We fit out offices for people who work at a screen and also receive visitors across their desk. We need an L-shaped desk for one person, with a main surface, a side surface (the return) at a right angle to it and built-in storage, made to order at about 800 a year.

1. Main surface at least 1,700 × 600 mm, return at least 1,000 × 550 mm. The whole stands in a space of 2,100 × 2,100 mm, with the return's long side against a wall.
2. It lines up with our present desks: work surface 737 ± 10 mm high, tops 28 to 32 mm thick. Floors are up to 10 mm out of level.
3. Our chairs' arms are 650 mm high and must pass under both surfaces. The sitter needs 750 mm of free width at the main surface.
4. The main surface carries 80 kg at mid-span and sags no more than 5 mm.
5. The return carries 50 kg anywhere. Where the surfaces meet, the gap is at most 1.5 mm and the step at most 0.5 mm, even with a 90 kg person sitting on the inner corner.
6. A 400 N sideways push at any foot does no damage.
7. Storage: two drawers for 20 kg each and one for 28 kg of letter-size hanging folders (rods 324 mm long, carried on edges 305 to 315 mm apart). They come fully out of their cabinet and open with at most 50 N. Pens and small items, up to 4 kg, lie at hand under the return.
8. Only one of the three large drawers opens at a time; a second moves 20 mm at most. One key locks all three. The desk never tips with one out and full.
9. It passes an 850 mm doorway in units, is joined by two fitters with hand tools, and survives repeated moves.
10. Spills do no harm, and leads reach the wall sockets with the desk against the wall.
11. Middle price. The maker works sheet metal and board, can't press large panels, and can pay for only a few small dedicated tools.

# The design

**What the brief comes down to**

Three demands pull against each other: thin tops with little depth below them, a flush seam between two surfaces that must come apart, and a cabinet that is both a support and a safe set of drawers. The load cases are 80 kg at mid-span, 90 kg on the inner corner, 400 N at a foot and a full file drawer drawn out.

**Standing up without a leg at the knees**

1. *The drawer cabinet is a leg.* The main top, 1,900 × 680 mm, stands on a welded ladder leg at one end and on the cabinet at the other. The return, 1,160 × 650 mm, has a ladder at its far end only and rests on the main top. Two free-standing tables would need no joint, but their feet settle separately and couldn't hold a 0.5 mm step. A leg under the inner corner would stiffen the seam, but it would stand where the sitter's knees turn.

2. *The visitors' edge bows out 22 mm.* This is a choice of looks. It costs one router path, and at a radius of about 20 m the edge band bends on cold.

3. *30 mm faced MDF with steel stiffeners.* The span from ladder to cabinet is 1,351 mm. Taking MDF at 3 GPa, the bare board sags 785 N × 1,351³ / (48 × 4.6 × 10⁹ N·mm²) = 8.8 mm. Even 32 mm board gives about 7 mm, so thickness alone fails. Two folded hat sections, 52 × 35 mm in 1.5 mm steel, bring the same sum to about 1.7 mm. They stop short of the supports, so I expect up to 2.5 mm. They leave 672 mm below.

4. *The seam is a ledge.* Three 6 mm steel plates reach 80 mm under the main top and 50 mm under the return, and line up the undersides; the faces then match as closely as the boards' thicknesses do. The return's own stiffener runs on 212 mm under the main top and carries bending across the joint. One main stiffener lies near the sitter's edge, where the return's load arrives.

5. *Metal threads wherever a move undoes a joint.* Sixteen M6 screws hold the seam, in threaded inserts 25 mm long. Wood screws hold only what stays on its top.

**Legs that survive a shove**

6. *Uprights of 38 × 2 mm steel tube.* A 400 N push at the floor, across the ladder, bends the tube's top with 400 × 0.701 = 280 N·m. Over a section modulus of 1,935 mm³ that is 145 MPa, against a yield of 235. A 30 × 2 tube would reach 243 MPa. Two 12 mm rungs tie each pair of uprights.

7. *A plate 150 mm wide with ten screws.* It reaches 55 mm outboard and 95 mm inboard of the uprights' axes. If it stayed flat, the worst insert would see about 530 N. The 6 mm plate bends, so I estimate 1.1 kN, against a hold of about 2 kN.

8. *Levelling.* Each tube takes a pressed-in M10 plug whose flange bears on the tube's end. The 76 mm nylon foot screws 5 mm in and 12 mm out.

**A cabinet sized from the folder outwards**

9. *Width.* The file drawer's hemmed rims are 308.6 mm apart inside and 314.6 mm outside, which suits the folders. The 310.6 mm body, two slide spaces of 13.2 mm, two posts of 20 mm and four skins of 1 mm add up to 381 mm.

10. *Full-extension ball slides, 450 mm, rated 45 kg a pair.* They bring a 450 mm body fully out. The drawer fronts stand 114 mm behind the top's edge, so the back of an open drawer stays under the overhang.

11. *Double-walled drawer fronts.* A folded liner nests in a folded front, so fingers behind the front meet bends instead of cut edges.

**One drawer at a time, one key**

12. *A stack of bars does both jobs.* A plain locking bar holds drawers shut, but doesn't stop two from opening. Here four acetal bars stand in a track on the cabinet's side, on a spring. The stack can sink 14 mm. An opening drawer drives a 20 mm high ramp between two pins and pushes the bars below it down 11 mm. The 3 mm left is too little for a second ramp.

13. *The key uses the same travel.* Its cam pushes the whole stack down 11 mm, which puts a pin before every ramp. With a drawer open, the key can't turn home.

14. *The spring is light.* At 0.47 N/mm it gives 0.47 × 22 = 10 N at rest and 15 N at full stroke, so pushing the stack down a 30° ramp adds at most 15 × tan 30° = 9 N to the pull, before friction.

**Under and behind the return**

15. *A pencil drawer 39 mm deep overall*, on 350 mm ball slides. Its front leaves 668 mm for the chair arms. It takes the place of a beam under the return's front edge, so that edge is the softest part of the desk.

16. *A half-round notch, 60 × 30 mm*, passes leads at the wall. Every board edge, the notch included, gets a 2 mm ABS band. The sitter's edge of the return is rounded to 12 mm for the forearms.

**Making it at 800 a year**

- Tops: bored from below and cut out on a router in one set-up. Insert holes stop 4 mm under the face. The return is turned over once for its nosing's seat.
- Cabinet, drawers, stiffeners, hangers and track: laser cut and folded, with no press dies. Flanges lap where both spot-welding electrodes reach.
- Ladders: sawn tube and rod with a laser-cut plate, welded in a jig and powder coated. The bores are masked for the plugs.
- Pull and nosing: extruded, one section all along. The same pull serves all four drawers.
- Foot: injection moulded, the one mould in the desk.
- Bars: acetal strip, sawn, drilled and reamed. Ramps: routed from HDPE sheet.
- Bought: slides, lock, cabinet glides, inserts, clinch nuts, pins, bumpers and screws.

**Putting it together**

1. Weld and coat the ladders; press in the plugs and screw in the feet.
2. Weld and coat the cabinet. Fit the glides, the track with its bars and spring, the lock and the slides.
3. Weld and coat the drawers; fit bumpers, pulls, slide members and ramps.
4. Band the tops and drive the inserts. With the tops face down, screw on stiffeners, ladders, hangers and the empty cabinet.
5. On site, fix the joining plates to the main top a turn slack. Slide the return onto them, put in the other screws and tighten all.
6. Level the feet, slide in the drawers, and try interlock and lock.

**Check against the brief**

The change called for under 5 is not yet in the model below, and the desk can't be released until it is.

1. Surfaces and space: met; 1,900 × 680 and 1,160 × 650 mm, overall 1,900 × 1,863 mm.
2. Height, thickness, floors: met; 737 mm, 30 mm, and 17 mm of adjustment at the feet (22 mm at the cabinet).
3. Chair arms and width: met; 668 mm at the lowest place, 866 mm between return and cabinet.
4. Main surface: up to 2.5 mm expected against 5; to be tested.
5. Return: 50 kg is to be tested; I estimate that 600 N bends its front edge 4.6 mm. The gap is 1 mm unloaded; under load it is to be tested. **Step missed**: about 0.8 mm with 90 kg on the inner corner, though about 0.4 mm with 600 N near the front edge. That is the price of free knees and the pencil drawer. To get within 0.5 mm, the joining plate nearest the inner corner must become thicker and wider; its size is to be worked out and then tested with 90 kg on the corner, and it may cost a second plate pattern and longer screws. Any difference in board thickness adds to the step, so each desk's two tops must also be paired by thickness; how closely is to be worked out with the plate.
6. Push at a foot: to be tested, above all the inserts' hold. The leg plate's bending stress beside the welds must be worked out first.
7. Storage: folder width and full travel met. The slides' ratings cover the loads: 28 kg of folders and about 7 kg of drawer against 45 kg, and 4 kg of pens in the pencil drawer against 35 kg; the welded drawers are to be load tested. Opening force is estimated at 20 to 35 N, to be tested.
8. One at a time and lock: met; a second drawer moves 3 to 15 mm, a locked one 3 mm. Tipping: met; a full file drawer's load lies 64 mm outside the line of the feet, about 18 N·m, while the main top alone (29 kg, 775 mm inside) holds back about 220 N·m.
9. Doorway: met; the larger unit is 702 × 737 mm across. Hand tools: met; sixteen M6 screws and one hexagon key join the units. Two fitters: to be tried; the larger unit weighs about 60 kg without its drawers. Repeated moves are to be tested.
10. Leads: met; they pass the 60 × 30 mm notch at the wall. Spills: all edges are sealed; to be tested.
11. Price: not costed; that has to be done before release. Tooling: met; one small mould, two extrusion dies and a cutting die for the return's end bands.

design.py (build123d, millimetres) builds the pieces and their assembly, and ends with product, the parts list, where each made piece names the folder of its shop programs. Its other words: bodies: what moves as one, the first standing still; joins: how the copies of a body hold; joints: a tree, each at 0 in the pose drawn; holds_by: the pair that keeps a setting, or hand, or load; stops: copies that meet at the end of a range; followers: pushed along until they touch; springs: their two ends; order: each copy with the way it comes from, and how far; show: about six seconds of the product at work; carries: the load of its use; yearly: how many are made in a year; spec: the ratings, loads, sizes and flows of such a product. Part 1 of 2:

FILE: design.py
"""L-shaped office desk: bow-front top, return with pencil drawer, two ladder legs and a locking three-drawer steel pedestal."""
from functools import cache
from math import acos, degrees, radians, tan

from build123d import *


# Tops; the origin is on the floor under the wall end of the seam
# Coil edging is glued on oversize, then trimmed flush and eased on the bander; the bands are drawn and cut at their trimmed size
HEIGHT, BOARD, BAND = 737, 30, 2  # MDF, bought faced with laminate on both sides
MAIN_L, MAIN_D, BOW = 1900, 680, 22
RETURN_L, RETURN_D, SEAM, NOSE_R, NOTCH_R = 1160, 650, 1, 12, 30
PILOT_D, PILOT_DEPTH, INSERT_HOLE, INSERT_DEPTH = 3, 25, 8, 26
UNDER, RETURN_MID = HEIGHT - BOARD, SEAM + RETURN_L / 2
BOW_R = ((MAIN_L / 2) ** 2 + BOW**2) / (2 * BOW)
END_BAND_L, WALL_BAND_L, NOSING_L = MAIN_D - 2 * BAND, RETURN_L / 2 - NOTCH_R - 2 * BAND, RETURN_L - 2 * BAND

# Clearance holes with room for the powder coat, play, mould draft and bend relief
M4_CLEAR, SCREW_CLEAR, M6_CLEAR, RIVET_HOLE, PLAY, DRAFT, RELIEF = 4.5, 5, 6.6, 4.4, 0.3, 0.6, 0.5

# Ladder legs
TUBE_D, TUBE_Z, RUNG_D, RUNG_HEIGHTS = 38, 29, 12, (365, 515)
MAIN_SPAN, MAIN_LADDER, RETURN_SPAN, RETURN_LADDER_INSET = 280, (165, -410), 480, 70
FOOT_D, FOOT_H, FOOT_RIM, FOOT_FLAT, FLANGE_T = 76, 12, 6, 23, 3
TUBE_WALL, RUNG_HOLE, RUNG_ENTRY = 2, 12.2, 5
PLATE_T, PLATE_OUT, PLATE_IN, PLATE_OVER, PLATE_R = 6, 55, 95, 50, 12  # the plate reaches further inboard, against a push at the foot
BOLT_OUT, BOLT_IN, BOLT_PITCH = 40, 75, 35  # three screws outboard of each upright and two inboard
FOOT_WALL, FOOT_RIB, FOOT_RIBS, HEAD_POCKET = 3, 1.6, 6, 16.3  # pocket for an ISO 4017 M10 head
PLUG_D, PLUG_L, STEM, STEM_PITCH = 34.1, 18, 10, 1.5  # for the bore of a 38 x 2 tube; the knurl's crests, 34.6 across, aren't drawn
LEVELLING = (-5, 12)  # from the nut near the flange to one diameter of thread left in the plug; the thread locks itself
TUBE_L, HEAD_SEAT = UNDER - PLATE_T - TUBE_Z, FOOT_H - FOOT_WALL

# Stiffeners and joining plates. One main stiffener lies along the sitter's edge, where the return rests on the plates;
# the return's stiffener runs on under the main top. All that is undone for a move has M6 screws in inserts
STIFF_T, STIFF_W, STIFF_H, STIFF_FLANGE, STIFF_GAUGE, STIFF_L, STIFF_PAIRS = 1.5, 52, 35, 18, 72, 1200, (190, 435, 570)
MAIN_STIFF_X, MAIN_STIFF_YS, RETURN_STIFF_Y = 890, (-450, -135), 388
JOIN_W, JOIN_LEDGE, JOIN_HEEL, JOIN_R, JOIN_GAUGE, JOIN_PITCH = 100, 50, 80, 8, 64, 255

# Pedestal case; its frame is on the floor under the middle of the open front, which faces the sitter
CASE_W, CASE_INSET = 381, 3
CASE_D, CASE_Z, CASE_LIP, SKIN, FRAME_T = 541, 14, 18, 1, 1.2  # the back laps round two sides
PAN_T, PAN_H, GLIDE_INSET, GLIDE_HOLE = 3, 28, 20, 10.5  # holes for DIN 929 M8 weld nuts
RAIL_T, RAIL_D, RAIL_H, RAIL_LIP, RAIL_BOLT_X, RAIL_BOLT_IN, RAIL_CLEAR = 2, 64, 60, 14, 110, 42, 7.5  # wide holes for a welded case
HAT_W, HAT_FLANGE, POST_H, POST_Z, POST_GAP, CLINCH_HOLE = 32, 12, 20, 90, 3, 5.4  # holes for M4 clinch nuts
INSIDE_W, INSIDE_D, CASE_H = CASE_W - 4 * SKIN, CASE_D - 2 * SKIN, UNDER - CASE_Z
POST_TOP = UNDER - RAIL_H - POST_GAP

# Two box drawers and a file drawer; drops are measured from the top of a drawer's front
FRONT_W, FRONT_T, FRONT_GAP, FIRST_TOP, PITCH = 376, 19, 3, 648, 152
BOX_H, FILE_H, BODY_DROP, BODY_RISE = 149, 302, 33, 6
BODY_L, HEM, END_FLANGE, PULL_DROP, BUMPER_X = 450, 8, 15, 52, 179
LINER_PLAY, ACCESS_D = 0.2, 10  # the pull's screws pass through the liner and hold the front's outer skin
SLIDE_L, SLIDE_H, SLIDE_HOLES = 450, 45, (35, 387)  # standard full-extension ball slide; holes from its front end, on the 32 mm system
SLIDE_ROOM, SLIDE_BACK, SLIDE_DROP = 13.2, 2, 117  # a slide takes 12.7 to 13.5 a side, and the powder coat 0.14
BODY_W = INSIDE_W - 2 * (POST_H + SLIDE_ROOM)  # letter-size folders hang on the rims
SHELL_H, POST_YS, TOPS = FRONT_T - 2 * SKIN, [-SLIDE_BACK - y for y in SLIDE_HOLES], [FIRST_TOP - i * PITCH for i in range(3)]

# Interlock and lock. A spring holds up a stack of bars that has travel for one drawer only. An opening drawer drives its ramp between
# two pins and pushes the bars below it down: their pins stand square before the lower ramps, and the bars above meet this ramp and
# can't give way to theirs. The key pushes the whole stack down, so it turns only when all drawers are home
BAR_W, BAR_T, BAR_DROP, BAR_STROKE, BAR_SPARE, NOTCH_W, NOTCH_DEPTH = 28, 18, 62, 11, 3, 26, 5
PIN_D, PIN_HOLE, PIN_L, CAM_PIN_L, PIN_IN, PIN_SUNK = 8, 7.95, 30, 55, 10, 1  # ISO 2338 pins, pressed into reamed holes
SPRING_D, SPRING_WIRE, SPRING_COILS, SPRING_L, SPRING_FREE = 16, 1.2, 12, 40, 62  # 10 N at rest, 15 N at full stroke
TRACK_FLANGE, SLOT_W, SEAT_W, STUD_GAUGE, STUD_HOLE, STUD_ZS = 16, 9, 26, 50, 6.5, (160, 390, 620)  # the track is also the left front slide post
RAMP_L, RAMP_W, RAMP_NOSE, RAMP_ANGLE, RAMP_PLAY, RAMP_SCREW_IN, RAMP_PITCH = 470, 10, 7, 30, 3, 30, 175
TAPPING_PILOT, TAPPING_CLEAR = 2.8, 3.8
LOCK_Z, LOCK_IN, LOCK_L, LOCK_D, LOCK_FLATS, SPINDLE = 678, 36, 35, 19, 16, 6  # standard 19 mm double-D cam lock
CAM_HUB, CAM_NOSE, CAM_T, CAM_GAP, LOCK_PLAY, LOCK_CLEAR = 12, 7, 3, 1, 0.2, 0.5
BAR_ENDS, BAR_TRAVEL, CAM_PIN_Z = [FIRST_TOP - BAR_DROP - i * PITCH for i in range(4)], BAR_STROKE + BAR_SPARE, LOCK_Z - CAM_HUB - CAM_GAP - PIN_D / 2
TRACK_Y, TRACK_Z, TRACK_TOP, TRACK_ROOM = POST_YS[0], BAR_ENDS[-1] - SPRING_L + FRAME_T, CAM_PIN_Z + PIN_IN, POST_H - FRAME_T
TOP_BAR_L, NOTCH_DROP, PIN_GAP = TRACK_TOP - BAR_ENDS[0], SLIDE_DROP - BAR_DROP - BAR_TRAVEL / 2, 2 * PIN_IN - PIN_D
RAMP_H, RAMP_Y, RAMP_DROP = PIN_GAP - RAMP_PLAY + BAR_STROKE, TRACK_Y - PIN_D / 2 - RAMP_PLAY - RAMP_L / 2, BAR_DROP - PIN_GAP / 2 + RAMP_PLAY

# Pencil drawer; its frame is on the return's underside behind the middle of the front, with y toward the sitter
PENCIL_X, PENCIL_Y, PENCIL_W, PENCIL_H, PENCIL_GAP, PENCIL_R, PENCIL_PULL = 608, 430, 750, 39, 2, 5.5, 21
PULL_L, PULL_H, PULL_OUT, PULL_R = 320, 24, 26, 6
PULL_BACK, PULL_WALL, PULL_PITCH, PENCIL_LIP = 7, 3, 256, 18
TRAY_T, TRAY_W, TRAY_L, TRAY_H, TRAY_DROP = 1.2, 660, 380, 28, 35
TRAY_SLIDE_L, TRAY_SLIDE_H, TRAY_SLIDE_HOLES, TRAY_SLIDE_DROP = 350, 27, (35, 291), 21  # standard full-extension ball slide
HANGER_T, HANGER_L, HANGER_H, HANGER_FLANGE, HANGER_HOLE, HANGER_PITCH = 2, 290, 33, 30, 13, 130
HANGER_MID = sum(TRAY_SLIDE_HOLES) / 2

# Bought parts
INSERT_D, INSERT_L, BUMPER_D, GLIDE_D, GLIDE_H, GLIDE_STEM, GLIDE_PITCH, GLIDE_L = 10, 25, 10, 30, 8, 8, 1.25, 35
LOCK_NUT_H, WELD_NUT_H, JAM_NUT_H, COLLAR_H, WASHER_T = 8.5, 5.6, 4, 0.9, 0.5
STUD_L, TRACK_NUT_H, RIM_T = 10, 4.5, 0.8
SLIDE_WEB, MEMBER_Z, RACE_T, CORE_D, BEZEL_D, BEZEL_T, KEY_D, KEY_T = 1.2, 6, 3, 12, 22, 2.5, 22, 2
GLIDE_OUT = GLIDE_H + GLIDE_L - CASE_Z - PAN_T - WELD_NUT_H - JAM_NUT_H  # the stem that stands above the jam nut

LOW, HIGH, BEHIND = (Align.CENTER, Align.CENTER, Align.MIN), (Align.CENTER, Align.CENTER, Align.MAX), (Align.MAX, Align.CENTER, Align.MIN)
SIDES, FLIP, STAND = (-1, 1), Rot(180, 0, 0), Rot(90, 0, 0)
CASE = Pos(MAIN_L - CASE_INSET - CASE_W / 2, CASE_INSET + CASE_D - MAIN_D)
PENCIL = Pos(PENCIL_X, PENCIL_Y, UNDER) * Rot(0, 0, -90)
LADDERS = [(Pos(*MAIN_LADDER) * Rot(0, 0, 90), MAIN_SPAN), (Pos(RETURN_D / 2, SEAM + RETURN_L - RETURN_LADDER_INSET), RETURN_SPAN)]
STIFFENERS, RETURN_STIFFENER = [Pos(MAIN_STIFF_X, y) for y in MAIN_STIFF_YS], Pos(MAIN_LADDER[0], RETURN_STIFF_Y) * Rot(0, 0, 90)
JOINERS = [Pos(RETURN_D / 2 + i * JOIN_PITCH, SEAM / 2) for i in (-1, 0, 1)]
RAILS = [CASE * Pos(0, -CASE_D / 2) * Rot(0, 0, a) * Pos(0, (span - RAIL_D) / 2, UNDER) * FLIP for a, span in ((0, INSIDE_D), (90, INSIDE_W), (-90, INSIDE_W), (180, INSIDE_D))]
HANGERS = [PENCIL * Pos(0, -SLIDE_BACK - HANGER_MID) * Rot(0, 0, a) * Pos(TRAY_W / 2 + SLIDE_ROOM, 0) for a in (180, 0)]


def grid(dx, dy):
    return [(i * dx / 2, j * dy / 2) for i in SIDES for j in SIDES]


def plan(frame, points):
    """Points of a frame, as seen from above the desk."""
    return [tuple((frame * Pos(*p)).position)[:2] for p in points]


def plate_holes(span):
    pattern = [(i * BOLT_PITCH, -BOLT_OUT) for i in (-1, 0, 1)] + [(s * BOLT_PITCH, BOLT_IN) for s in SIDES]
    return [(s * span / 2 + x, y) for s in SIDES for x, y in pattern]


STIFF_HOLES, JOIN_HOLES = sorted(p for x in STIFF_PAIRS for p in grid(2 * x, STIFF_GAUGE)), grid(JOIN_GAUGE, JOIN_GAUGE)
STIFF_SEAM_HOLES, STIFF_RETURN_HOLES = STIFF_HOLES[:4], STIFF_HOLES[4:]
PULL_HOLES = [s * PULL_PITCH / 2 for s in SIDES]
RAIL_HOLES = [(s * RAIL_BOLT_X, RAIL_BOLT_IN - RAIL_D / 2) for s in SIDES]
HANGER_HOLES = [(HANGER_HOLE, i * HANGER_PITCH) for i in (-1, 0, 1)]
RAMP_HOLES = [(RAMP_L / 2 - RAMP_SCREW_IN - i * RAMP_PITCH, -RAMP_H / 2) for i in range(3)]
STUD_HOLES = [(s * STUD_GAUGE / 2, z - TRACK_Z) for z in STUD_ZS for s in SIDES]
GLIDES = grid(INSIDE_W - 2 * GLIDE_INSET, INSIDE_D - 2 * GLIDE_INSET)
MAIN_LEG_BOLTS, RETURN_LEG_BOLTS = (plan(frame * FLIP, plate_holes(span)) for frame, span in LADDERS)
RAIL_BOLTS = [p for frame in RAILS for p in plan(frame, RAIL_HOLES)]
MAIN_JOIN_BOLTS, RETURN_JOIN_BOLTS = ([p for frame in JOINERS for p in plan(frame, JOIN_HOLES) if s * p[1] > 0] for s in SIDES)
STIFF_BOLTS, RETURN_STIFF_SCREWS = plan(RETURN_STIFFENER, STIFF_SEAM_HOLES), plan(RETURN_STIFFENER, STIFF_RETURN_HOLES)
HANGER_SCREWS = [p for frame in HANGERS for p in plan(frame, HANGER_HOLES)]
MAIN_INSERTS, RETURN_INSERTS = MAIN_LEG_BOLTS + RAIL_BOLTS + MAIN_JOIN_BOLTS + STIFF_BOLTS, RETURN_LEG_BOLTS + RETURN_JOIN_BOLTS
MAIN_PILOTS, RETURN_PILOTS = [p for frame in STIFFENERS for p in plan(frame, STIFF_HOLES)], RETURN_STIFF_SCREWS + HANGER_SCREWS


def holes(points, d, depth, plane=Plane.XY):
    """Cuts holes of that depth from the plane along its normal, in the piece being built."""
    with Locations(plane), Locations(*points):
        Cylinder(d / 2, depth, align=LOW, mode=Mode.SUBTRACT)


def folded(plane, points, t, radius=None, hems=(0, 0)):
    """A sheet's section about its middle line; the inside radius is one thickness. Each end may be hemmed to its left (1) or right (-1)."""
    with BuildSketch(plane) as sketch:
        with BuildLine():
            FilletPolyline(*points, radius=radius or 1.5 * t)
            for (tip, before), side in zip((points[:2], points[:-3:-1]), hems):
                if side:
                    out = (Vector(tip) - Vector(before)).normalized()
                    hem = JernArc(tip, out, t, 180 * side)
                    Line(hem @ 1, hem @ 1 - out * HEM)
        trace(line_width=t)
    return sketch.sketch


def hat(plane, width, height, flange, t):
    x = (width - t) / 2
    half = [(width / 2 + flange, t / 2), (x, t / 2), (x, height - t / 2)]
    return folded(plane, half + [(-u, v) for u, v in reversed(half)], t)


def trough(plane, width, height, t, hem=0, radius=None):
    """A U section whose rims may be hemmed outward (1) or inward (-1)."""
    x, top = (width - t) / 2, height - 1.5 * t * abs(hem)
    return folded(plane, [(-x, top), (-x, t / 2), (x, t / 2), (x, top)], t, radius, (hem, -hem))


def pan(width, depth, height, t, hem=0, radius=None, closed=False):
    """A sheet with four flanges folded up. In a closed corner they run on past the relief and meet in a narrow seam."""
    sides, ends = trough(Plane.YZ, depth, height, t, hem, radius), trough(Plane.XZ, width, height, t, hem)
    side_bend, end_bend, rim = (radius or 1.5 * t) + t / 2 + RELIEF, 2 * t + RELIEF, (3 if hem else 1) * t + RELIEF
    with BuildPart() as piece:
        extrude(sides, amount=width / 2 - end_bend, both=True)
        extrude(ends, amount=depth / 2 - max(side_bend, rim), both=True)
        if closed:
            for section, bend, reach in ((sides, side_bend, (width - t) / 2), (ends, end_bend, depth / 2 - rim)):
                extrude(section.face().split(Plane.XY.offset(bend)), amount=reach, both=True)
    return piece.part


# ---- Tops

def main_outline():
    with BuildSketch() as sketch:
        with Locations((MAIN_L / 2, BOW_R - MAIN_D - BOW)):
            Circle(BOW_R - BAND)
        with Locations((BAND, -BAND)):
            Rectangle(MAIN_L - 2 * BAND, MAIN_D + BOW, align=(Align.MIN, Align.MAX), mode=Mode.INTERSECT)
    return sketch.sketch


def return_outline():
    with BuildSketch() as sketch:
        with Locations((RETURN_D / 2, RETURN_MID)):
            Rectangle(RETURN_D - 2 * BAND, NOSING_L)
        with Locations((0, RETURN_MID)):
            Circle(NOTCH_R + BAND, mode=Mode.SUBTRACT)
    return sketch.sketch


def make_main_top():
    with BuildPart() as piece:
        extrude(main_outline(), amount=BOARD, dir=(0, 0, 1))
        holes(MAIN_PILOTS, PILOT_D, PILOT_DEPTH)
        holes(MAIN_INSERTS, INSERT_HOLE, INSERT_DEPTH)
    return piece.part


def make_return_top():
    with BuildPart() as piece:
        extrude(return_outline(), amount=BOARD, dir=(0, 0, 1))
        with BuildSketch(Plane.XZ.offset(-RETURN_MID)), Locations((RETURN_D - NOSE_R, BOARD - NOSE_R)):  # the nosing's seat
            Rectangle(NOSE_R, NOSE_R, align=Align.MIN)
            Circle(NOSE_R - BAND, mode=Mode.SUBTRACT)
        extrude(amount=RETURN_L / 2, both=True, mode=Mode.SUBTRACT)
        holes(RETURN_PILOTS, PILOT_D, PILOT_DEPTH)
        holes(RETURN_INSERTS, INSERT_HOLE, INSERT_DEPTH)
    return piece.part


def make_band(length):
    with BuildPart() as piece:
        Box(length, BAND, BOARD, align=LOW)
    return piece.part


def make_bow_band():
    with BuildPart() as piece:
        with BuildSketch():
            with Locations((0, BOW_R)):
                Circle(BOW_R)
                Circle(BOW_R - BAND, mode=Mode.SUBTRACT)
            Rectangle(MAIN_L, 4 * BOW, mode=Mode.INTERSECT)
        extrude(amount=BOARD)
    return piece.part


def make_notch_band():
    with BuildPart() as piece:
        with BuildSketch():
            Circle(NOTCH_R + BAND)
            Circle(NOTCH_R, mode=Mode.SUBTRACT)
            split(bisect_by=Plane.YZ)
        extrude(amount=BOARD)
    return piece.part


def nose(inset, width):
    """The return's section behind its rounded front edge."""
    with BuildSketch() as sketch:
        with Locations((-inset, 0)):
            Rectangle(width - inset, BOARD - inset, align=(Align.MAX, Align.MIN))
        fillet(sketch.vertices().sort_by(Axis((0, 0, 0), (1, 1, 0)))[-1], NOSE_R - inset)
    return sketch.sketch


def make_nosing():
    with BuildPart() as piece:
        with BuildSketch(Plane.XZ):
            add(nose(0, 2 * NOSE_R))
            add(nose(BAND, 2 * NOSE_R), mode=Mode.SUBTRACT)
            split(bisect_by=Plane.YZ.offset(-NOSE_R))
        extrude(amount=NOSING_L / 2, both=True)
    return piece.part


def make_return_band():
    with BuildPart() as piece:
        extrude(nose(0, RETURN_D), amount=BAND)
    return piece.part


def make_stiffener():
    with BuildPart() as piece:
        extrude(hat(Plane.YZ, STIFF_W, STIFF_H, STIFF_FLANGE, STIFF_T), amount=STIFF_L / 2, both=True)
        holes(STIFF_HOLES, SCREW_CLEAR, STIFF_T)
    return piece.part


def make_return_stiffener():
    with BuildPart() as piece:
        add(make_stiffener())
        holes(STIFF_SEAM_HOLES, M6_CLEAR, STIFF_T)
    return piece.part


def make_joining_plate():
    with BuildPart() as piece:
        with BuildSketch(), Locations((0, -JOIN_LEDGE)):
            RectangleRounded(JOIN_W, JOIN_LEDGE + JOIN_HEEL, JOIN_R, align=(Align.CENTER, Align.MIN))
        extrude(amount=PLATE_T)
        holes(JOIN_HOLES, M6_CLEAR, PLATE_T)
    return piece.part


# ---- Ladder legs

def make_upright():
    with BuildPart() as piece:
        Cylinder(TUBE_D / 2, TUBE_L, align=LOW)
        Hole(TUBE_D / 2 - TUBE_WALL)
        holes([(0, z - TUBE_Z) for z in RUNG_HEIGHTS], RUNG_HOLE, TUBE_D, Plane.YZ)
    return piece.part


def rung_length(span):
    return span - TUBE_D + 2 * RUNG_ENTRY


def make_rung(span):
    with BuildPart() as piece:
        Cylinder(RUNG_D / 2, rung_length(span), rotation=(0, 90, 0))
    return piece.part


def make_leg_plate(span):
    with BuildPart() as piece:
        with BuildSketch(), Locations((0, -PLATE_OUT)):
            RectangleRounded(span + 2 * PLATE_OVER, PLATE_OUT + PLATE_IN, PLATE_R, align=(Align.CENTER, Align.MIN))
        extrude(amount=PLATE_T)
        holes(plate_holes(span), M6_CLEAR, PLATE_T)
    return piece.part


def make_plug():
    with BuildPart() as piece:
        Cylinder(TUBE_D / 2, FLANGE_T, align=LOW)
        Cylinder(PLUG_D / 2, PLUG_L, align=LOW)
        chamfer(piece.edges().sort_by(Axis.Z)[-1], 1)
        Hole(STEM / 2)
    return piece.part


@cache
def foot_dome():
    with BuildPart() as piece:
        with BuildSketch(Plane.XZ):
            with BuildLine():
                Polyline((FOOT_FLAT / 2, FOOT_H), (0, FOOT_H), (0, 0), (FOOT_D / 2, 0), (FOOT_D / 2 - PLAY, FOOT_RIM))
                TangentArc((FOOT_FLAT / 2, FOOT_H), (FOOT_D / 2 - PLAY, FOOT_RIM), tangent=(1, 0))
            outline = make_face()
            fillet(outline.vertices().group_by(Axis.X)[-2], 2)
        revolve(axis=Axis.Z)
    return piece.part


def make_foot():
    hub, rim = FOOT_FLAT / 2, FOOT_D / 2 - FOOT_WALL
    with BuildPart() as piece:
        add(foot_dome())
        with BuildSketch(Plane.XZ):  # cored from below
            with BuildLine():
                Polyline((hub + PLAY, FOOT_H - FOOT_WALL), (hub, 0), (rim, 0), (rim - PLAY, FOOT_RIM - 2))
                TangentArc((hub + PLAY, FOOT_H - FOOT_WALL), (rim - PLAY, FOOT_RIM - 2), tangent=(1, 0))
            fillet(make_face().vertices().filter_by_position(Axis.Y, 1, FOOT_H), 1)
        revolve(axis=Axis.Z, mode=Mode.SUBTRACT)
        with BuildPart():
            with BuildSketch():
                with PolarLocations((hub + rim) / 2, FOOT_RIBS):
                    Rectangle(rim - hub + 4, FOOT_RIB)
            extrude(amount=FOOT_H, taper=-DRAFT)
            add(foot_dome(), mode=Mode.INTERSECT)
        with BuildSketch():
            RegularPolygon(HEAD_POCKET / 2, 6, major_radius=False)
        extrude(amount=HEAD_SEAT, taper=DRAFT, mode=Mode.SUBTRACT)
        Hole(STEM / 2 + PLAY / 2)
    return piece.part

# ---- Pedestal case

def make_case_back():
    x, y = (CASE_W - SKIN) / 2, SKIN / 2
    with BuildPart() as piece:
        extrude(folded(Plane.XY, [(-x, CASE_LIP), (-x, y), (x, y), (x, CASE_LIP)], SKIN), amount=CASE_H / 2, both=True)
    return piece.part

def make_case_side():
    line = [(CASE_LIP - 2.5 * SKIN, -SKIN / 2), (-SKIN / 2, -SKIN / 2), (-SKIN / 2, -INSIDE_D)]
    with BuildPart() as piece:
        extrude(folded(Plane.XY, line, SKIN), amount=CASE_H / 2, both=True)
        extrude(folded(Plane.XY, line, SKIN, hems=(-1, 0)), amount=CASE_H / 2 - RAIL_H - POST_GAP, both=True)  # the lip is hemmed beside the drawers
    return piece.part


def make_bottom():
    with BuildPart() as piece:
        add(pan(INSIDE_W, INSIDE_D, PAN_H, PAN_T, closed=True))  # the front flange laps behind the sides' lips, and is spot welded to them too
        holes(GLIDES, GLIDE_HOLE, PAN_T)
    return piece.part


def make_rail(lock):
    y, web = (RAIL_D - RAIL_T) / 2, RAIL_T / 2
    with BuildPart() as piece:
        extrude(folded(Plane.YZ, [(-y, RAIL_H), (-y, web), (y, web), (y, RAIL_LIP)], RAIL_T), amount=INSIDE_W / 2 - 2 * SKIN, both=True)
        holes(RAIL_HOLES, RAIL_CLEAR, RAIL_T)
        if lock:
            with BuildSketch(Plane.XZ.offset(RAIL_D / 2)):
                with Locations((LOCK_IN - INSIDE_W / 2, UNDER - LOCK_Z)):
                    Circle((LOCK_D + LOCK_CLEAR) / 2)
                    Rectangle(LOCK_FLATS + LOCK_CLEAR, 2 * LOCK_D, mode=Mode.INTERSECT)
            extrude(amount=-RAIL_T, mode=Mode.SUBTRACT)
    return piece.part


def make_slide_post():
    with BuildPart() as piece:
        extrude(hat(Plane.XZ, HAT_W, POST_H, HAT_FLANGE, FRAME_T), amount=POST_TOP - POST_Z, dir=(0, 1, 0))
        holes([(0, top - SLIDE_DROP - POST_Z) for top in TOPS], CLINCH_HOLE, POST_H)
    return piece.part


# ---- Drawers

def body_height(front):
    return front - BODY_DROP - BODY_RISE


def make_drawer_body(front):
    with BuildPart() as piece:
        extrude(trough(Plane.XZ.shift_origin((0, 0, BODY_RISE - front)), BODY_W, body_height(front), SKIN, 1), amount=BODY_L, dir=(0, -1, 0))
        side = Plane.YZ.shift_origin((0, -FRONT_GAP, 0)).offset(-BODY_W / 2)
        holes([(y, -SLIDE_DROP) for y in POST_YS], RIVET_HOLE, BODY_W, side)
        holes([(RAMP_Y + y, z - RAMP_DROP) for y, z in RAMP_HOLES], TAPPING_CLEAR, SKIN, side)
    return piece.part


def end_height(front):
    return body_height(front) - SKIN


def make_drawer_end(front):
    width, y, corner = BODY_W - 2 * SKIN, (end_height(front) - SKIN) / 2, 2 * SKIN + RELIEF
    with BuildPart() as piece:
        extrude(folded(Plane.YZ, [(-y, END_FLANGE), (-y, SKIN / 2), (y - SKIN, SKIN / 2)], SKIN, hems=(0, 1)), amount=width / 2 - corner, both=True)
        extrude(trough(Plane.XZ, width, END_FLANGE, SKIN), amount=end_height(front) / 2 - corner, both=True)
        holes([(x, end_height(front) / 2 + BODY_DROP - PULL_DROP) for x in PULL_HOLES], ACCESS_D, SKIN)
    return piece.part


def make_drawer_front(front):
    with BuildPart() as piece:
        add(pan(FRONT_W, front, SHELL_H, SKIN, closed=True))
        holes([(x, front / 2 - PULL_DROP) for x in PULL_HOLES], M4_CLEAR, SKIN)
    return piece.part


def make_drawer_liner(front):
    """Nests in the front, so that its bends are the rear edges that fingers meet."""
    inset = 2 * (SKIN + LINER_PLAY)
    with BuildPart() as piece:
        add(pan(FRONT_W - inset, front - inset, SHELL_H, SKIN))
        holes([(x, front / 2 - PULL_DROP) for x in PULL_HOLES], ACCESS_D, SKIN)
    return piece.part


def make_pull():
    y, z = PULL_OUT - PULL_WALL / 2, (PULL_H - PULL_WALL) / 2
    with BuildPart() as piece:
        extrude(folded(Plane.YZ, [(0, z), (y, z), (y, -PULL_H / 2)], PULL_WALL, PULL_R), amount=PULL_L / 2, both=True)
        fillet(piece.edges().group_by(Axis.Z)[0].filter_by(Axis.X), 1)
        Box(PULL_L, PULL_BACK, PULL_H, align=(Align.CENTER, Align.MIN, Align.CENTER))
        holes([(x, 0) for x in PULL_HOLES], 4, PULL_BACK, Plane.XZ.offset(-PULL_BACK))  # M4
    return piece.part


def make_tray():
    with BuildPart() as piece:
        add(pan(TRAY_W, TRAY_L, TRAY_H, TRAY_T, -1, closed=True))
        holes([(x, TRAY_DROP - PENCIL_PULL) for x in PULL_HOLES], M4_CLEAR, TRAY_T, Plane.XZ.offset(-TRAY_L / 2))
        holes([(TRAY_L / 2 - SLIDE_BACK - y, TRAY_DROP - TRAY_SLIDE_DROP) for y in TRAY_SLIDE_HOLES], RIVET_HOLE, TRAY_W, Plane.YZ.offset(-TRAY_W / 2))
    return piece.part


def make_tray_front():
    with BuildPart() as piece:
        add(pan(PENCIL_W, PENCIL_H - PENCIL_GAP, PENCIL_LIP, SKIN, -1, PENCIL_R, closed=True))
        holes([(x, (PENCIL_H + PENCIL_GAP) / 2 - PENCIL_PULL) for x in PULL_HOLES], M4_CLEAR, SKIN)
    return piece.part


def make_hanger():
    mid = HANGER_T / 2
    with BuildPart() as piece:
        extrude(folded(Plane.XZ, [(mid, -HANGER_H), (mid, -mid), (HANGER_FLANGE, -mid)], HANGER_T), amount=HANGER_L / 2, both=True)
        holes(HANGER_HOLES, SCREW_CLEAR, HANGER_T, Plane.XY.offset(-HANGER_T))
        holes([(y - HANGER_MID, -TRAY_SLIDE_DROP) for y in TRAY_SLIDE_HOLES], CLINCH_HOLE, HANGER_T, Plane.YZ)
    return piece.part


# ---- Interlock and lock: x is along the drawers' travel, y is up and z stands off the side wall

def make_track():
    face, seat = POST_H - FRAME_T / 2, -1.5 * FRAME_T
    with BuildPart() as piece:
        extrude(hat(Plane.XZ, HAT_W, POST_H, TRACK_FLANGE, FRAME_T), amount=TRACK_TOP - TRACK_Z, dir=(0, 1, 0))
        extrude(folded(Plane.YZ, [(HAT_W, face), (seat, face), (seat, RELIEF)], FRAME_T), amount=SEAT_W / 2, both=True)  # the spring's seat
        with BuildSketch():  # the cam pin's slot stops the stack above, the others below
            for z, pins in [(CAM_PIN_Z, PIN_D), *[(z, 2 * PIN_IN + PIN_D + 2 * CAM_GAP) for z in BAR_ENDS]]:
                with Locations((0, z - BAR_TRAVEL / 2 - TRACK_Z)):
                    SlotOverall(pins + BAR_TRAVEL, SLOT_W, rotation=90)
        extrude(amount=POST_H, mode=Mode.SUBTRACT)
        holes([(0, top - SLIDE_DROP - TRACK_Z) for top in TOPS], CLINCH_HOLE, POST_H)
        holes(STUD_HOLES, STUD_HOLE, FRAME_T)
    return piece.part


def bar_pins(length):
    return [(0, -PIN_IN), (0, PIN_IN - length)]


def make_bar(length):
    with BuildPart() as piece:
        Box(BAR_W, length, BAR_T, align=(Align.CENTER, Align.MAX, Align.MIN))
        holes(bar_pins(length), PIN_HOLE, BAR_T)
    return piece.part


def make_lock_bar():
    with BuildPart() as piece:
        add(make_bar(PITCH))
        with Locations((0, -NOTCH_DROP, BAR_T)):  # passes the slide's nut and screw
            Box(BAR_W, NOTCH_W, NOTCH_DEPTH, align=HIGH, mode=Mode.SUBTRACT)
    return piece.part


def ramp_outline():
    """A square nose for the upper pin and a slope for the lower; the tail is the same, and lets the drawer be put in."""
    nose, heel = RAMP_L / 2, RAMP_L / 2 - (RAMP_H - RAMP_NOSE) / tan(radians(RAMP_ANGLE))
    half = [(heel, -RAMP_H), (nose, -RAMP_NOSE), (nose, 0)]
    with BuildSketch() as sketch:
        Polygon(*half, *[(-x, y) for x, y in reversed(half)], align=None)
        fillet(sketch.vertices(), 1)
    return sketch.sketch


def make_ramp():
    with BuildPart() as piece:
        extrude(ramp_outline(), amount=RAMP_W)
        holes(RAMP_HOLES, TAPPING_PILOT, RAMP_W)
    return piece.part


def make_lock_cam():
    throw = CAM_HUB + CAM_GAP + BAR_STROKE - CAM_NOSE
    flank = degrees(acos((CAM_HUB - CAM_NOSE) / throw))
    with BuildPart() as piece:
        with BuildSketch():
            with BuildLine():
                hub, nose = CenterArc((0, 0), CAM_HUB, flank, 360 - 2 * flank), CenterArc((throw, 0), CAM_NOSE, -flank, 2 * flank)
                Line(hub @ 1, nose @ 0)
                Line(nose @ 1, hub @ 0)
            make_face()
            Rectangle(SPINDLE + LOCK_PLAY, SPINDLE + LOCK_PLAY, mode=Mode.SUBTRACT)
        extrude(amount=CAM_T)
    return piece.part


# ---- Bought parts

@cache
def turned(*steps, bore=0):
    """A round part from (diameter, from z, to z) steps."""
    with BuildPart() as piece:
        for d, low, high in steps:
            with Locations((0, 0, low)):
                Cylinder(d / 2, high - low, align=LOW)
        if bore:
            Hole(bore / 2)
    return piece.part


@cache
def make_screw(d, length, head, height, point=0):
    with BuildPart() as piece:
        Cylinder(head / 2, height, align=LOW)
        fillet(piece.edges().sort_by(Axis.Z)[-1], 0.7 * height)
        Cylinder(d / 2, length, align=HIGH)
        if point:
            chamfer(piece.edges().sort_by(Axis.Z)[0], point)
    return piece.part


@cache
def make_hexagon(flats, height, bore=0, shank=0):
    with BuildPart() as piece:
        with BuildSketch():
            RegularPolygon(flats / 2, 6, major_radius=False)
        extrude(amount=height)
        if bore:
            Hole(bore / 2)
        if shank:
            Cylinder(STEM / 2, shank, align=HIGH)
    return piece.part


def make_weld_nut():
    with BuildPart() as piece:
        add(make_hexagon(14, WELD_NUT_H, GLIDE_STEM))
        add(turned((GLIDE_HOLE - 0.1, -COLLAR_H, 0), bore=GLIDE_STEM))
    return piece.part


def make_track_nut():
    with BuildPart() as piece:
        add(make_hexagon(7, TRACK_NUT_H, 4))
        add(turned((10, 0, RIM_T), bore=4))
    return piece.part


@cache
def make_rivet(grip):
    with BuildPart() as piece:
        with BuildSketch(Plane.XZ):
            with BuildLine():
                Polyline((3.5, 0), (2, 0), (2, -grip), (3.5, -grip))
                TangentArc((0, 2.4), (3.5, 0), tangent=(1, 0))
                TangentArc((0, -grip - 2.4), (3.5, -grip), tangent=(1, 0))
                Line((0, 2.4), (0, -grip - 2.4))
            make_face()
        revolve(axis=Axis.Z)
    return piece.part


def make_slide_channel(length, height, fixings):
    """A slide is drawn across its side space, without its middle section, balls, end stops and catch"""
    with BuildPart() as piece:
        Box(length, height, SLIDE_ROOM - SLIDE_WEB, align=BEHIND)
        with Locations((0, 0, SLIDE_WEB)):
            Box(length, 0.8 * height + PLAY, MEMBER_Z + RACE_T + PLAY - SLIDE_WEB, align=BEHIND, mode=Mode.SUBTRACT)
            Box(length, height / 2 + PLAY, SLIDE_ROOM, align=BEHIND, mode=Mode.SUBTRACT)
        holes([(-x, 0) for x in fixings], M4_CLEAR, SLIDE_WEB)
    return piece.part


def make_slide_member(length, height, fixings):
    with BuildPart() as piece:
        with Locations((0, 0, MEMBER_Z)):
            Box(length, 0.8 * height, RACE_T, align=BEHIND)
            Box(length, height / 2, SLIDE_ROOM - MEMBER_Z, align=BEHIND)
        Box(length, height / 2 - 2 * SLIDE_WEB, SLIDE_ROOM - SLIDE_WEB, align=BEHIND, mode=Mode.SUBTRACT)
        holes([(-x, 0) for x in fixings], M4_CLEAR, SLIDE_ROOM)
    return piece.part


def make_lock_body():
    with BuildPart() as piece:
        Cylinder(LOCK_D / 2, LOCK_L, align=HIGH)
        Box(LOCK_FLATS, LOCK_D, LOCK_L, align=HIGH, mode=Mode.INTERSECT)
        Cylinder(BEZEL_D / 2, BEZEL_T, align=LOW)
        Hole((CORE_D + LOCK_PLAY) / 2)
    return piece.part


def make_lock_plug():
    face = BEZEL_T + LOCK_PLAY
    with BuildPart() as piece:
        add(turned((CORE_D, -LOCK_L - LOCK_PLAY, face), (CORE_D + 2, face, face + 1)))
        with Locations((0, 0, -LOCK_L - LOCK_PLAY)):
            Box(SPINDLE, SPINDLE, CAM_T - LOCK_PLAY, align=HIGH)
        holes([(0, 0)], 4, 10, Plane.XY.offset(-LOCK_L - CAM_T))  # M4
        with BuildSketch(Plane.YZ), Locations((0, face + KEY_D * 2 / 3)):  # the key comes out of the plug, but is drawn as one with it
            Circle(KEY_D / 2)
            Rectangle(KEY_D / 3, KEY_D * 2 / 3, align=(Align.CENTER, Align.MAX))
        extrude(amount=KEY_T / 2, both=True)
    return piece.part


# ---- Places

def wall(side, y, z, off=0):
    """A frame inside a side of the case: y up, z off the wall."""
    return CASE * Plane((side * (INSIDE_W / 2 - off), y, z), x_dir=(0, -side, 0), z_dir=(-side, 0, 0)).location


def slide_pair(frame, width, z):
    """Frames at the front ends of two slides: x to the front, z toward the drawer."""
    return [frame * Plane((s * (width / 2 + SLIDE_ROOM), -SLIDE_BACK, z), x_dir=(0, 1, 0), z_dir=(-s, 0, 0)).location for s in SIDES]


def below(points, t):
    """Screws that go up into a top through a piece of thickness t."""
    return [Pos(x, y, UNDER - t) * FLIP for x, y in points]


LEGS = [frame * Rot(0, 0, a) * Pos(-span / 2, 0) for frame, span in LADDERS for a in (0, 180)]
DRAWERS = [(CASE * Pos(0, FRONT_GAP, top), front) for top, front in zip(TOPS, (BOX_H, BOX_H, FILE_H))]
ENDS = [frame * Pos(0, -BODY_L / 2, -BODY_DROP - end_height(front) / 2) * Rot(0, 0, a) * Pos(0, BODY_L / 2) * STAND for frame, front in DRAWERS for a in (0, 180)]
FRONTS = [frame * Pos(0, FRONT_T, -front / 2) * STAND for frame, front in DRAWERS]
LINERS = [place * Pos(0, 0, FRONT_T) * Rot(0, 180, 0) for place in FRONTS]
PULLS = [frame * Pos(0, FRONT_T, -PULL_DROP) for frame, _ in DRAWERS] + [PENCIL * Pos(0, SKIN, -PENCIL_PULL)]
SLIDES, TRAY_SLIDES = [frame for top in TOPS for frame in slide_pair(CASE, BODY_W, top - SLIDE_DROP)], slide_pair(PENCIL, TRAY_W, -TRAY_SLIDE_DROP)
SLIDE_SEATS, TRAY_SEATS = ([frame * Pos(-x, 0) for frame in frames for x in fixings] for frames, fixings in ((SLIDES, SLIDE_HOLES), (TRAY_SLIDES, TRAY_SLIDE_HOLES)))
CHANNEL_SEATS = [(seat, FRAME_T) for seat in SLIDE_SEATS] + [(seat, HANGER_T) for seat in TRAY_SEATS]
BOTTOM = CASE * Pos(0, -CASE_D / 2, CASE_Z)
TRACK = wall(-1, TRACK_Y, TRACK_Z)
TOP_BAR, *BARS = [wall(-1, TRACK_Y, z, (TRACK_ROOM - BAR_T) / 2) for z in (TRACK_TOP, *BAR_ENDS[:3])]
CAM_PIN, *PINS = [frame * Pos(x, y, PIN_SUNK) for frame, length in [(TOP_BAR, TOP_BAR_L), *[(bar, PITCH) for bar in BARS]] for x, y in bar_pins(length)]
SPRING = TRACK * Pos(0, -FRAME_T, TRACK_ROOM / 2) * Rot(-90, 0, 0)
RAMPS = [wall(-1, RAMP_Y, top - RAMP_DROP, POST_H + SLIDE_ROOM - RAMP_W) for top in TOPS]
LOCK = CASE * Plane((LOCK_IN - INSIDE_W / 2, -SKIN, LOCK_Z), x_dir=(1, 0, 0), z_dir=(0, 1, 0)).location
LOCK_CAM = LOCK * Pos(0, 0, -LOCK_L - LOCK_PLAY - CAM_T)
WOOD_SCREWS = below(MAIN_PILOTS + RETURN_STIFF_SCREWS, STIFF_T) + below(HANGER_SCREWS, HANGER_T)
SEAM_SCREWS = below(MAIN_JOIN_BOLTS + RETURN_JOIN_BOLTS, PLATE_T) + below(STIFF_BOLTS, STIFF_T)

if __name__ == "__main__":
    top, under = Pos(0, 0, UNDER), Pos(0, 0, UNDER) * FLIP
    upright, plug, foot, post, pull, ramp = make_upright(), make_plug(), make_foot(), make_slide_post(), make_pull(), make_ramp()
    box_body, box_end, box_front, file_end = make_drawer_body(BOX_H), make_drawer_end(BOX_H), make_drawer_front(BOX_H), make_drawer_end(FILE_H)
    channel, member = make_slide_channel(SLIDE_L, SLIDE_H, SLIDE_HOLES), make_slide_member(SLIDE_L, SLIDE_H, SLIDE_HOLES)
    wood_screw, m6_screw, m4_screw = make_screw(4.5, 25, 9, 3.2, 1.8), make_screw(6, 20, 10.5, 3.3), make_screw(4, 8, 7.6, 2.2)
    assembly = Compound(children=[
        top * make_main_top(),  # Main top-1
        top * Pos(MAIN_L / 2, -MAIN_D - BOW) * make_bow_band(),  # Bow band-1
        top * Pos(MAIN_L / 2, -BAND / 2) * make_band(MAIN_L),  # Back band-1
        *[top * Pos(x, -MAIN_D / 2) * Rot(0, 0, 90) * make_band(END_BAND_L) for x in (BAND / 2, MAIN_L - BAND / 2)],  # End band
        top * make_return_top(),  # Return top-1
        top * Pos(RETURN_D, RETURN_MID) * make_nosing(),  # Nosing-1
        *[top * Pos(RETURN_D, y) * STAND * make_return_band() for y in (SEAM + BAND, SEAM + RETURN_L)],  # Return band
        *[top * Pos(BAND / 2, RETURN_MID + s * (NOSING_L - WALL_BAND_L) / 2) * Rot(0, 0, 90) * make_band(WALL_BAND_L) for s in SIDES],  # Wall band
        top * Pos(0, RETURN_MID) * make_notch_band(),  # Notch band-1
        *[frame * under * make_stiffener() for frame in STIFFENERS],  # Stiffener

        RETURN_STIFFENER * under * make_return_stiffener(),  # Return stiffener-1
        *[frame * under * make_joining_plate() for frame in JOINERS],  # Joining plate

        *[place * wood_screw for place in WOOD_SCREWS],  # Wood screw
        *[place * turned((INSERT_D, -INSERT_L, 0), bore=6) for place in below(MAIN_INSERTS + RETURN_INSERTS, 0)],  # Insert
        *[place * m6_screw for place in below(MAIN_LEG_BOLTS + RETURN_LEG_BOLTS, PLATE_T)],  # Leg screw
        *[place * m6_screw for place in SEAM_SCREWS],  # Seam screw
        *[place * make_screw(6, 16, 10.5, 3.3) for place in below(RAIL_BOLTS, RAIL_T)],  # Case screw
        LADDERS[0][0] * under * make_leg_plate(MAIN_SPAN),  # Main leg plate-1
        LADDERS[1][0] * under * make_leg_plate(RETURN_SPAN),  # Return leg plate-1
        *[LADDERS[0][0] * Pos(0, 0, z) * make_rung(MAIN_SPAN) for z in RUNG_HEIGHTS],  # Main rung
        *[LADDERS[1][0] * Pos(0, 0, z) * make_rung(RETURN_SPAN) for z in RUNG_HEIGHTS],  # Return rung
        *[leg * Pos(0, 0, TUBE_Z) * upright for leg in LEGS],  # Upright
        *[leg * Pos(0, 0, TUBE_Z - FLANGE_T) * plug for leg in LEGS],  # Tube plug
        *[leg * foot for leg in LEGS],  # Foot
        *[leg * Pos(0, 0, HEAD_SEAT) * FLIP * make_hexagon(16, 6.4, shank=40) for leg in LEGS],  # Foot stem
        *[leg * Pos(0, 0, FOOT_H) * make_hexagon(16, LOCK_NUT_H, STEM) for leg in LEGS],  # Foot nut
        CASE * Pos(0, -CASE_D, UNDER - CASE_H / 2) * make_case_back(),  # Case back-1
        *[CASE * Pos(0, 0, UNDER - CASE_H / 2) * Rot(0, a, 0) * Pos(-INSIDE_W / 2, 0) * make_case_side() for a in (0, 180)],  # Case side
        BOTTOM * make_bottom(),  # Bottom-1
        RAILS[0] * make_rail(True),  # Front rail-1
        *[frame * make_rail(False) for frame in RAILS[1:]],  # Rail
        *[wall(s, y, POST_Z) * post for s in SIDES for y in POST_YS if (s, y) != (-1, TRACK_Y)],  # Slide post
        *[BOTTOM * Pos(x, y, PAN_T) * make_weld_nut() for x, y in GLIDES],  # Weld nut
        *[BOTTOM * Pos(x, y, PAN_T + WELD_NUT_H) * make_hexagon(13, JAM_NUT_H, GLIDE_STEM) for x, y in GLIDES],  # Jam nut
        *[BOTTOM * Pos(x, y, -CASE_Z) * turned((GLIDE_D, 0, GLIDE_H), (GLIDE_STEM, GLIDE_H, GLIDE_H + GLIDE_L)) for x, y in GLIDES],  # Glide
        *[frame * channel for frame in SLIDES],  # Slide channel
        *[frame * member for frame in SLIDES],  # Slide member
        *[seat * Pos(0, 0, -t) * FLIP * turned((CLINCH_HOLE, -COLLAR_H, 0), (7.9, 0, 2), bore=4) for seat, t in CHANNEL_SEATS],  # Clinch nut
        *[seat * Pos(0, 0, SLIDE_WEB) * make_screw(4, 6, 7.6, 2.2) for seat, _ in CHANNEL_SEATS],  # Channel screw
        *[seat * Pos(0, 0, SLIDE_ROOM + SKIN) * make_rivet(SLIDE_WEB + SKIN) for seat in SLIDE_SEATS],  # Drawer rivet
        *[frame * box_body for frame, _ in DRAWERS[:2]],  # Box body
        DRAWERS[2][0] * make_drawer_body(FILE_H),  # File body-1
        *[place * box_end for place in ENDS[:4]],  # Box end
        *[place * file_end for place in ENDS[4:]],  # File end
        *[place * box_front for place in FRONTS[:2]],  # Box front
        FRONTS[2] * make_drawer_front(FILE_H),  # File front-1
        *[place * make_drawer_liner(BOX_H) for place in LINERS[:2]],  # Box liner
        LINERS[2] * make_drawer_liner(FILE_H),  # File liner-1
        *[place * Pos(s * BUMPER_X, 0) * turned((BUMPER_D, -FRONT_GAP, 0)) for place in LINERS for s in SIDES],  # Bumper
        *[frame * pull for frame in PULLS],  # Pull
        *[frame * Pos(x, -SKIN - t) * STAND * m4_screw for frame, t in zip(PULLS, (0, 0, 0, TRAY_T)) for x in PULL_HOLES],  # Pull screw
        *[frame * ramp for frame in RAMPS],  # Ramp
        *[frame * Pos(x, y, RAMP_W + SKIN) * make_screw(3.5, 9.5, 6.6, 2.9, 1.4) for frame in RAMPS for x, y in RAMP_HOLES],  # Ramp screw
        TRACK * make_track(),  # Track-1
        *[TRACK * Pos(*at) * turned((5.5, 0, RIM_T), (4, RIM_T, STUD_L)) for at in STUD_HOLES],  # Track stud
        *[TRACK * Pos(*at, FRAME_T) * make_track_nut() for at in STUD_HOLES],  # Track nut
        TOP_BAR * make_bar(TOP_BAR_L),  # Top bar-1
        *[frame * make_lock_bar() for frame in BARS],  # Lock bar
        CAM_PIN * turned((PIN_D, 0, CAM_PIN_L)),  # Cam pin-1
        *[place * turned((PIN_D, 0, PIN_L)) for place in PINS],  # Bar pin
        SPRING * turned((SPRING_D, 0, SPRING_L), bore=SPRING_D - 2 * SPRING_WIRE),  # Bar spring-1
        LOCK * make_lock_body(),  # Lock body-1
        LOCK * make_lock_plug(),  # Lock plug-1
        LOCK * Pos(0, 0, -RAIL_T) * FLIP * Rot(0, 0, 30) * make_hexagon(22, 4, LOCK_D),  # Lock nut-1
        LOCK_CAM * make_lock_cam(),  # Lock cam-1
        LOCK_CAM * FLIP * turned((9, 0, WASHER_T), bore=4.3),  # Lock washer-1
        LOCK_CAM * FLIP * Pos(0, 0, WASHER_T) * m4_screw,  # Lock screw-1
        PENCIL * Pos(0, -TRAY_L / 2, -TRAY_DROP) * make_tray(),  # Pencil tray-1
        PENCIL * Pos(0, SKIN, -(PENCIL_H + PENCIL_GAP) / 2) * STAND * make_tray_front(),  # Pencil front-1
        *[frame * make_hanger() for frame in HANGERS],  # Hanger
        *[frame * make_slide_channel(TRAY_SLIDE_L, TRAY_SLIDE_H, TRAY_SLIDE_HOLES) for frame in TRAY_SLIDES],  # Tray channel
        *[frame * make_slide_member(TRAY_SLIDE_L, TRAY_SLIDE_H, TRAY_SLIDE_HOLES) for frame in TRAY_SLIDES],  # Tray member
        *[seat * Pos(0, 0, SLIDE_ROOM + TRAY_T) * make_rivet(SLIDE_WEB + TRAY_T) for seat in TRAY_SEATS],  # Tray rivet
    ])


def made(material, finish, *names):
    return {name: {"folder": name.lower().replace(" ", "_"), "material": material, "finish": finish} for name in names}


def bought(name, finish, *threads, **more):
    """Threads are (male, diameter, pitch, from z, to z); a negative pitch cuts its own."""
    return {"bought": name, "finish": finish, **more, "threads": [{"male": m, "d": d, "pitch": p, "from": [0, 0, a], "to": [0, 0, b]} for m, d, p, a, b in threads]}


def copies(name, *numbers):
    return [f"{name}-{n}" for n in numbers]


def run(name, first, last):
    return copies(name, *range(first, last + 1))


def put(names, way=None, travel=40):
    return {"put": [names] if isinstance(names, str) else names, **({"from": way, "travel": travel} if way else {})}


def spot(frame):
    return list(frame.position)


def neg(way):
    return [-v for v in way]


X, Y, Z = [1, 0, 0], [0, 1, 0], [0, 0, 1]
WHITE, GREY, DARK, BLACK = "#e4e4de plastic", "#b4b9b6 paint", "#4a5052 paint", "#15191b paint"
SLIDE_UNIT = "full-extension ball-bearing drawer slide 45 x 12.7 x 450, 45 kg a pair, with hold-in catch"
TRAY_SLIDE_UNIT = "full-extension ball-bearing drawer slide 27 x 12.7 x 350, 35 kg a pair, with hold-in catch"
LOCK_UNIT = "cam lock 19 x 35 with key, quarter turn"
LADDER_PARTS = [("Main leg plate-1", run("Main rung", 1, 2), (1, 2), Y), ("Return leg plate-1", run("Return rung", 1, 2), (3, 4), X)]
DRAWER_PARTS = [(f"{kind} body-{n}", run(f"{kind} end", 2 * n - 1, 2 * n), f"{kind} liner-{n}", f"{kind} front-{n}") for kind, n in (("Box", 1), ("Box", 2), ("File", 1))]
POST_NUTS = {post: copies("Clinch nut", k, k + 4, k + 8) for k, post in enumerate(["Track-1", *run("Slide post", 1, 3)], 1)}
SIDE_SCREWS = [[4 * drawer + 2 * side + k for drawer in range(3) for k in (1, 2)] for side in (0, 1)]
SIDE_POSTS = [["Slide post-1"], run("Slide post", 2, 3)]
STACK = {"top bar": ["Top bar-1", "Cam pin-1", "Bar pin-1"], **{f"bar {n}": [f"Lock bar-{n}", *run("Bar pin", 2 * n, 2 * n + 1)] for n in (1, 2, 3)}}
MAIN_BANDS = [("End band-1", neg(X)), ("End band-2", X), ("Back band-1", Y), ("Bow band-1", neg(Y))]
RETURN_BANDS = [("Nosing-1", X), ("Notch band-1", neg(X)), (run("Wall band", 1, 2), neg(X)), ("Return band-1", neg(Y)), ("Return band-2", Y)]


def ladder_steps(plate, rungs, legs, way):
    return [put(rungs), put(f"Upright-{legs[0]}", neg(way)), put(f"Upright-{legs[1]}", way), put(plate, Z), put(copies("Tube plug", *legs), neg(Z)),
            *[put(f"@foot {n}", neg(Z), 60) for n in legs]]


def side_steps(n, way):
    posts = SIDE_POSTS[n - 1]
    return [put(posts), put([nut for post in posts for nut in POST_NUTS[post]], neg(way)), put(f"Case side-{n}", neg(way)), put(f"Rail-{n}", way)]


def drawer_steps(n, body, ends, liner, front):
    return [put(body), put(ends, Z, 300), put(liner, Y), put(front, Y), put(run("Bumper", 2 * n - 1, 2 * n), neg(Y)), put(f"Pull-{n}", Y),
            put(run("Pull screw", 2 * n - 1, 2 * n), neg(Y)), put(f"Slide member-{2 * n - 1}", neg(X)), put(f"Slide member-{2 * n}", X),
            put(run("Drawer rivet", 4 * n - 3, 4 * n - 2), X), put(run("Drawer rivet", 4 * n - 1, 4 * n), neg(X)),
            put(f"Ramp-{n}", neg(X)), put(run("Ramp screw", 3 * n - 2, 3 * n), X)]


def drawer_in(n):
    """The tail of its ramp pushes the bars below it down."""
    return {**put(f"@drawer {n}", Y, CASE_D), "aside": {copy: [0, 0, -BAR_STROKE] for parts in list(STACK.values())[n:] for copy in parts}}


def hanger_steps(n, way):
    return [put(f"Hanger-{n}"), put(run("Clinch nut", 11 + 2 * n, 12 + 2 * n), neg(way)), put(f"Tray channel-{n}", way), put(run("Channel screw", 11 + 2 * n, 12 + 2 * n), way)]


def screwed(name, on, frame, axis, pitch, travel, **more):
    return {"name": name, "type": "screw", "on": on, "moves": name, "at": spot(frame), "axis": axis, "pitch": pitch, "range": [360 * mm / pitch for mm in travel], **more}


product = {
    "name": "L-shaped office desk",
    "yearly": 800,
    "pieces": {
        **made("MDF", WHITE, "Main top", "Return top"),
        **made("ABS", WHITE, "Bow band", "Back band", "End band", "Nosing", "Return band", "Wall band", "Notch band"),
        **made("mild steel S235", BLACK, "Upright", "Main rung", "Return rung", "Main leg plate", "Return leg plate", "Joining plate"),
        **made("steel DC01", BLACK, "Stiffener", "Return stiffener", "Hanger"),
        **made("steel DC01", GREY, "Case back", "Case side", "Bottom", "Front rail", "Rail", "Slide post", "Box body", "File body", "Box end", "File end", "Box front", "File front", "Box liner", "File liner"),
        **made("steel DC01", DARK, "Pencil tray", "Pencil front"),
        **made("steel DC01", "zinc steel", "Track", "Lock cam"),
        **made("acetal (POM)", "white plastic", "Lock bar", "Top bar"),
        **made("stainless steel 304", "stainless steel", "Bar spring"),
        **made("aluminium 6063-T6", DARK, "Pull"),
        **made("HDPE", "black plastic", "Ramp"),
        **made("PA6", "#3c4649 plastic", "Foot"),
        **made("free-cutting steel 11SMnPb30", "zinc steel", "Tube plug"),
        "Foot stem": {"bought": "ISO4017 M10x40"},
        "Jam nut": {"bought": "ISO4035 M8"},
        "Leg screw": {"bought": "ISO7380 M6x20"},
        "Seam screw": {"bought": "ISO7380 M6x20"},
        "Case screw": {"bought": "ISO7380 M6x16"},
        "Pull screw": {"bought": "ISO7380 M4x8"},  # all M4 screws go in with thread locker
        "Lock screw": {"bought": "ISO7380 M4x8"},
        "Lock washer": {"bought": "DIN137 M4"},
        "Channel screw": {"bought": "ISO7380 M4x6"},
        "Clinch nut": {"bought": "CLINCH M4"},
        "Drawer rivet": {"bought": "RIVET 4x2.2"},
        "Tray rivet": {"bought": "RIVET 4x2.4"},
        "Ramp screw": {"bought": "TAPPING 3.5x9.5"},
        "Bar pin": {"bought": "ISO2338 8x30"},
        "Cam pin": {"bought": "ISO2338 8x55"},
        "Bumper": {"bought": "FOOT 10x3"},
        "Track stud": bought("weld stud ISO 13918 PT M4 x 10", "steel", (True, 4, 0.7, RIM_T, STUD_L), material="steel"),
        "Track nut": bought("serrated flange nut M4", "zinc steel", (False, 4, 0.7, 0, TRACK_NUT_H), material="steel"),
        "Foot nut": bought("thin nylon-insert lock nut M10", "zinc steel", (False, STEM, STEM_PITCH, 0, LOCK_NUT_H), material="steel"),
        "Wood screw": bought("pan-head chipboard screw 4.5 x 25", "zinc steel", (True, 4.5, -2, 0, -25), material="steel"),
        "Insert": bought("screw-in threaded insert for wood M6 x 25", "zinc steel", (True, INSERT_D, -2.5, 0, -INSERT_L), (False, 6, 1, 0, -INSERT_L), material="steel"),
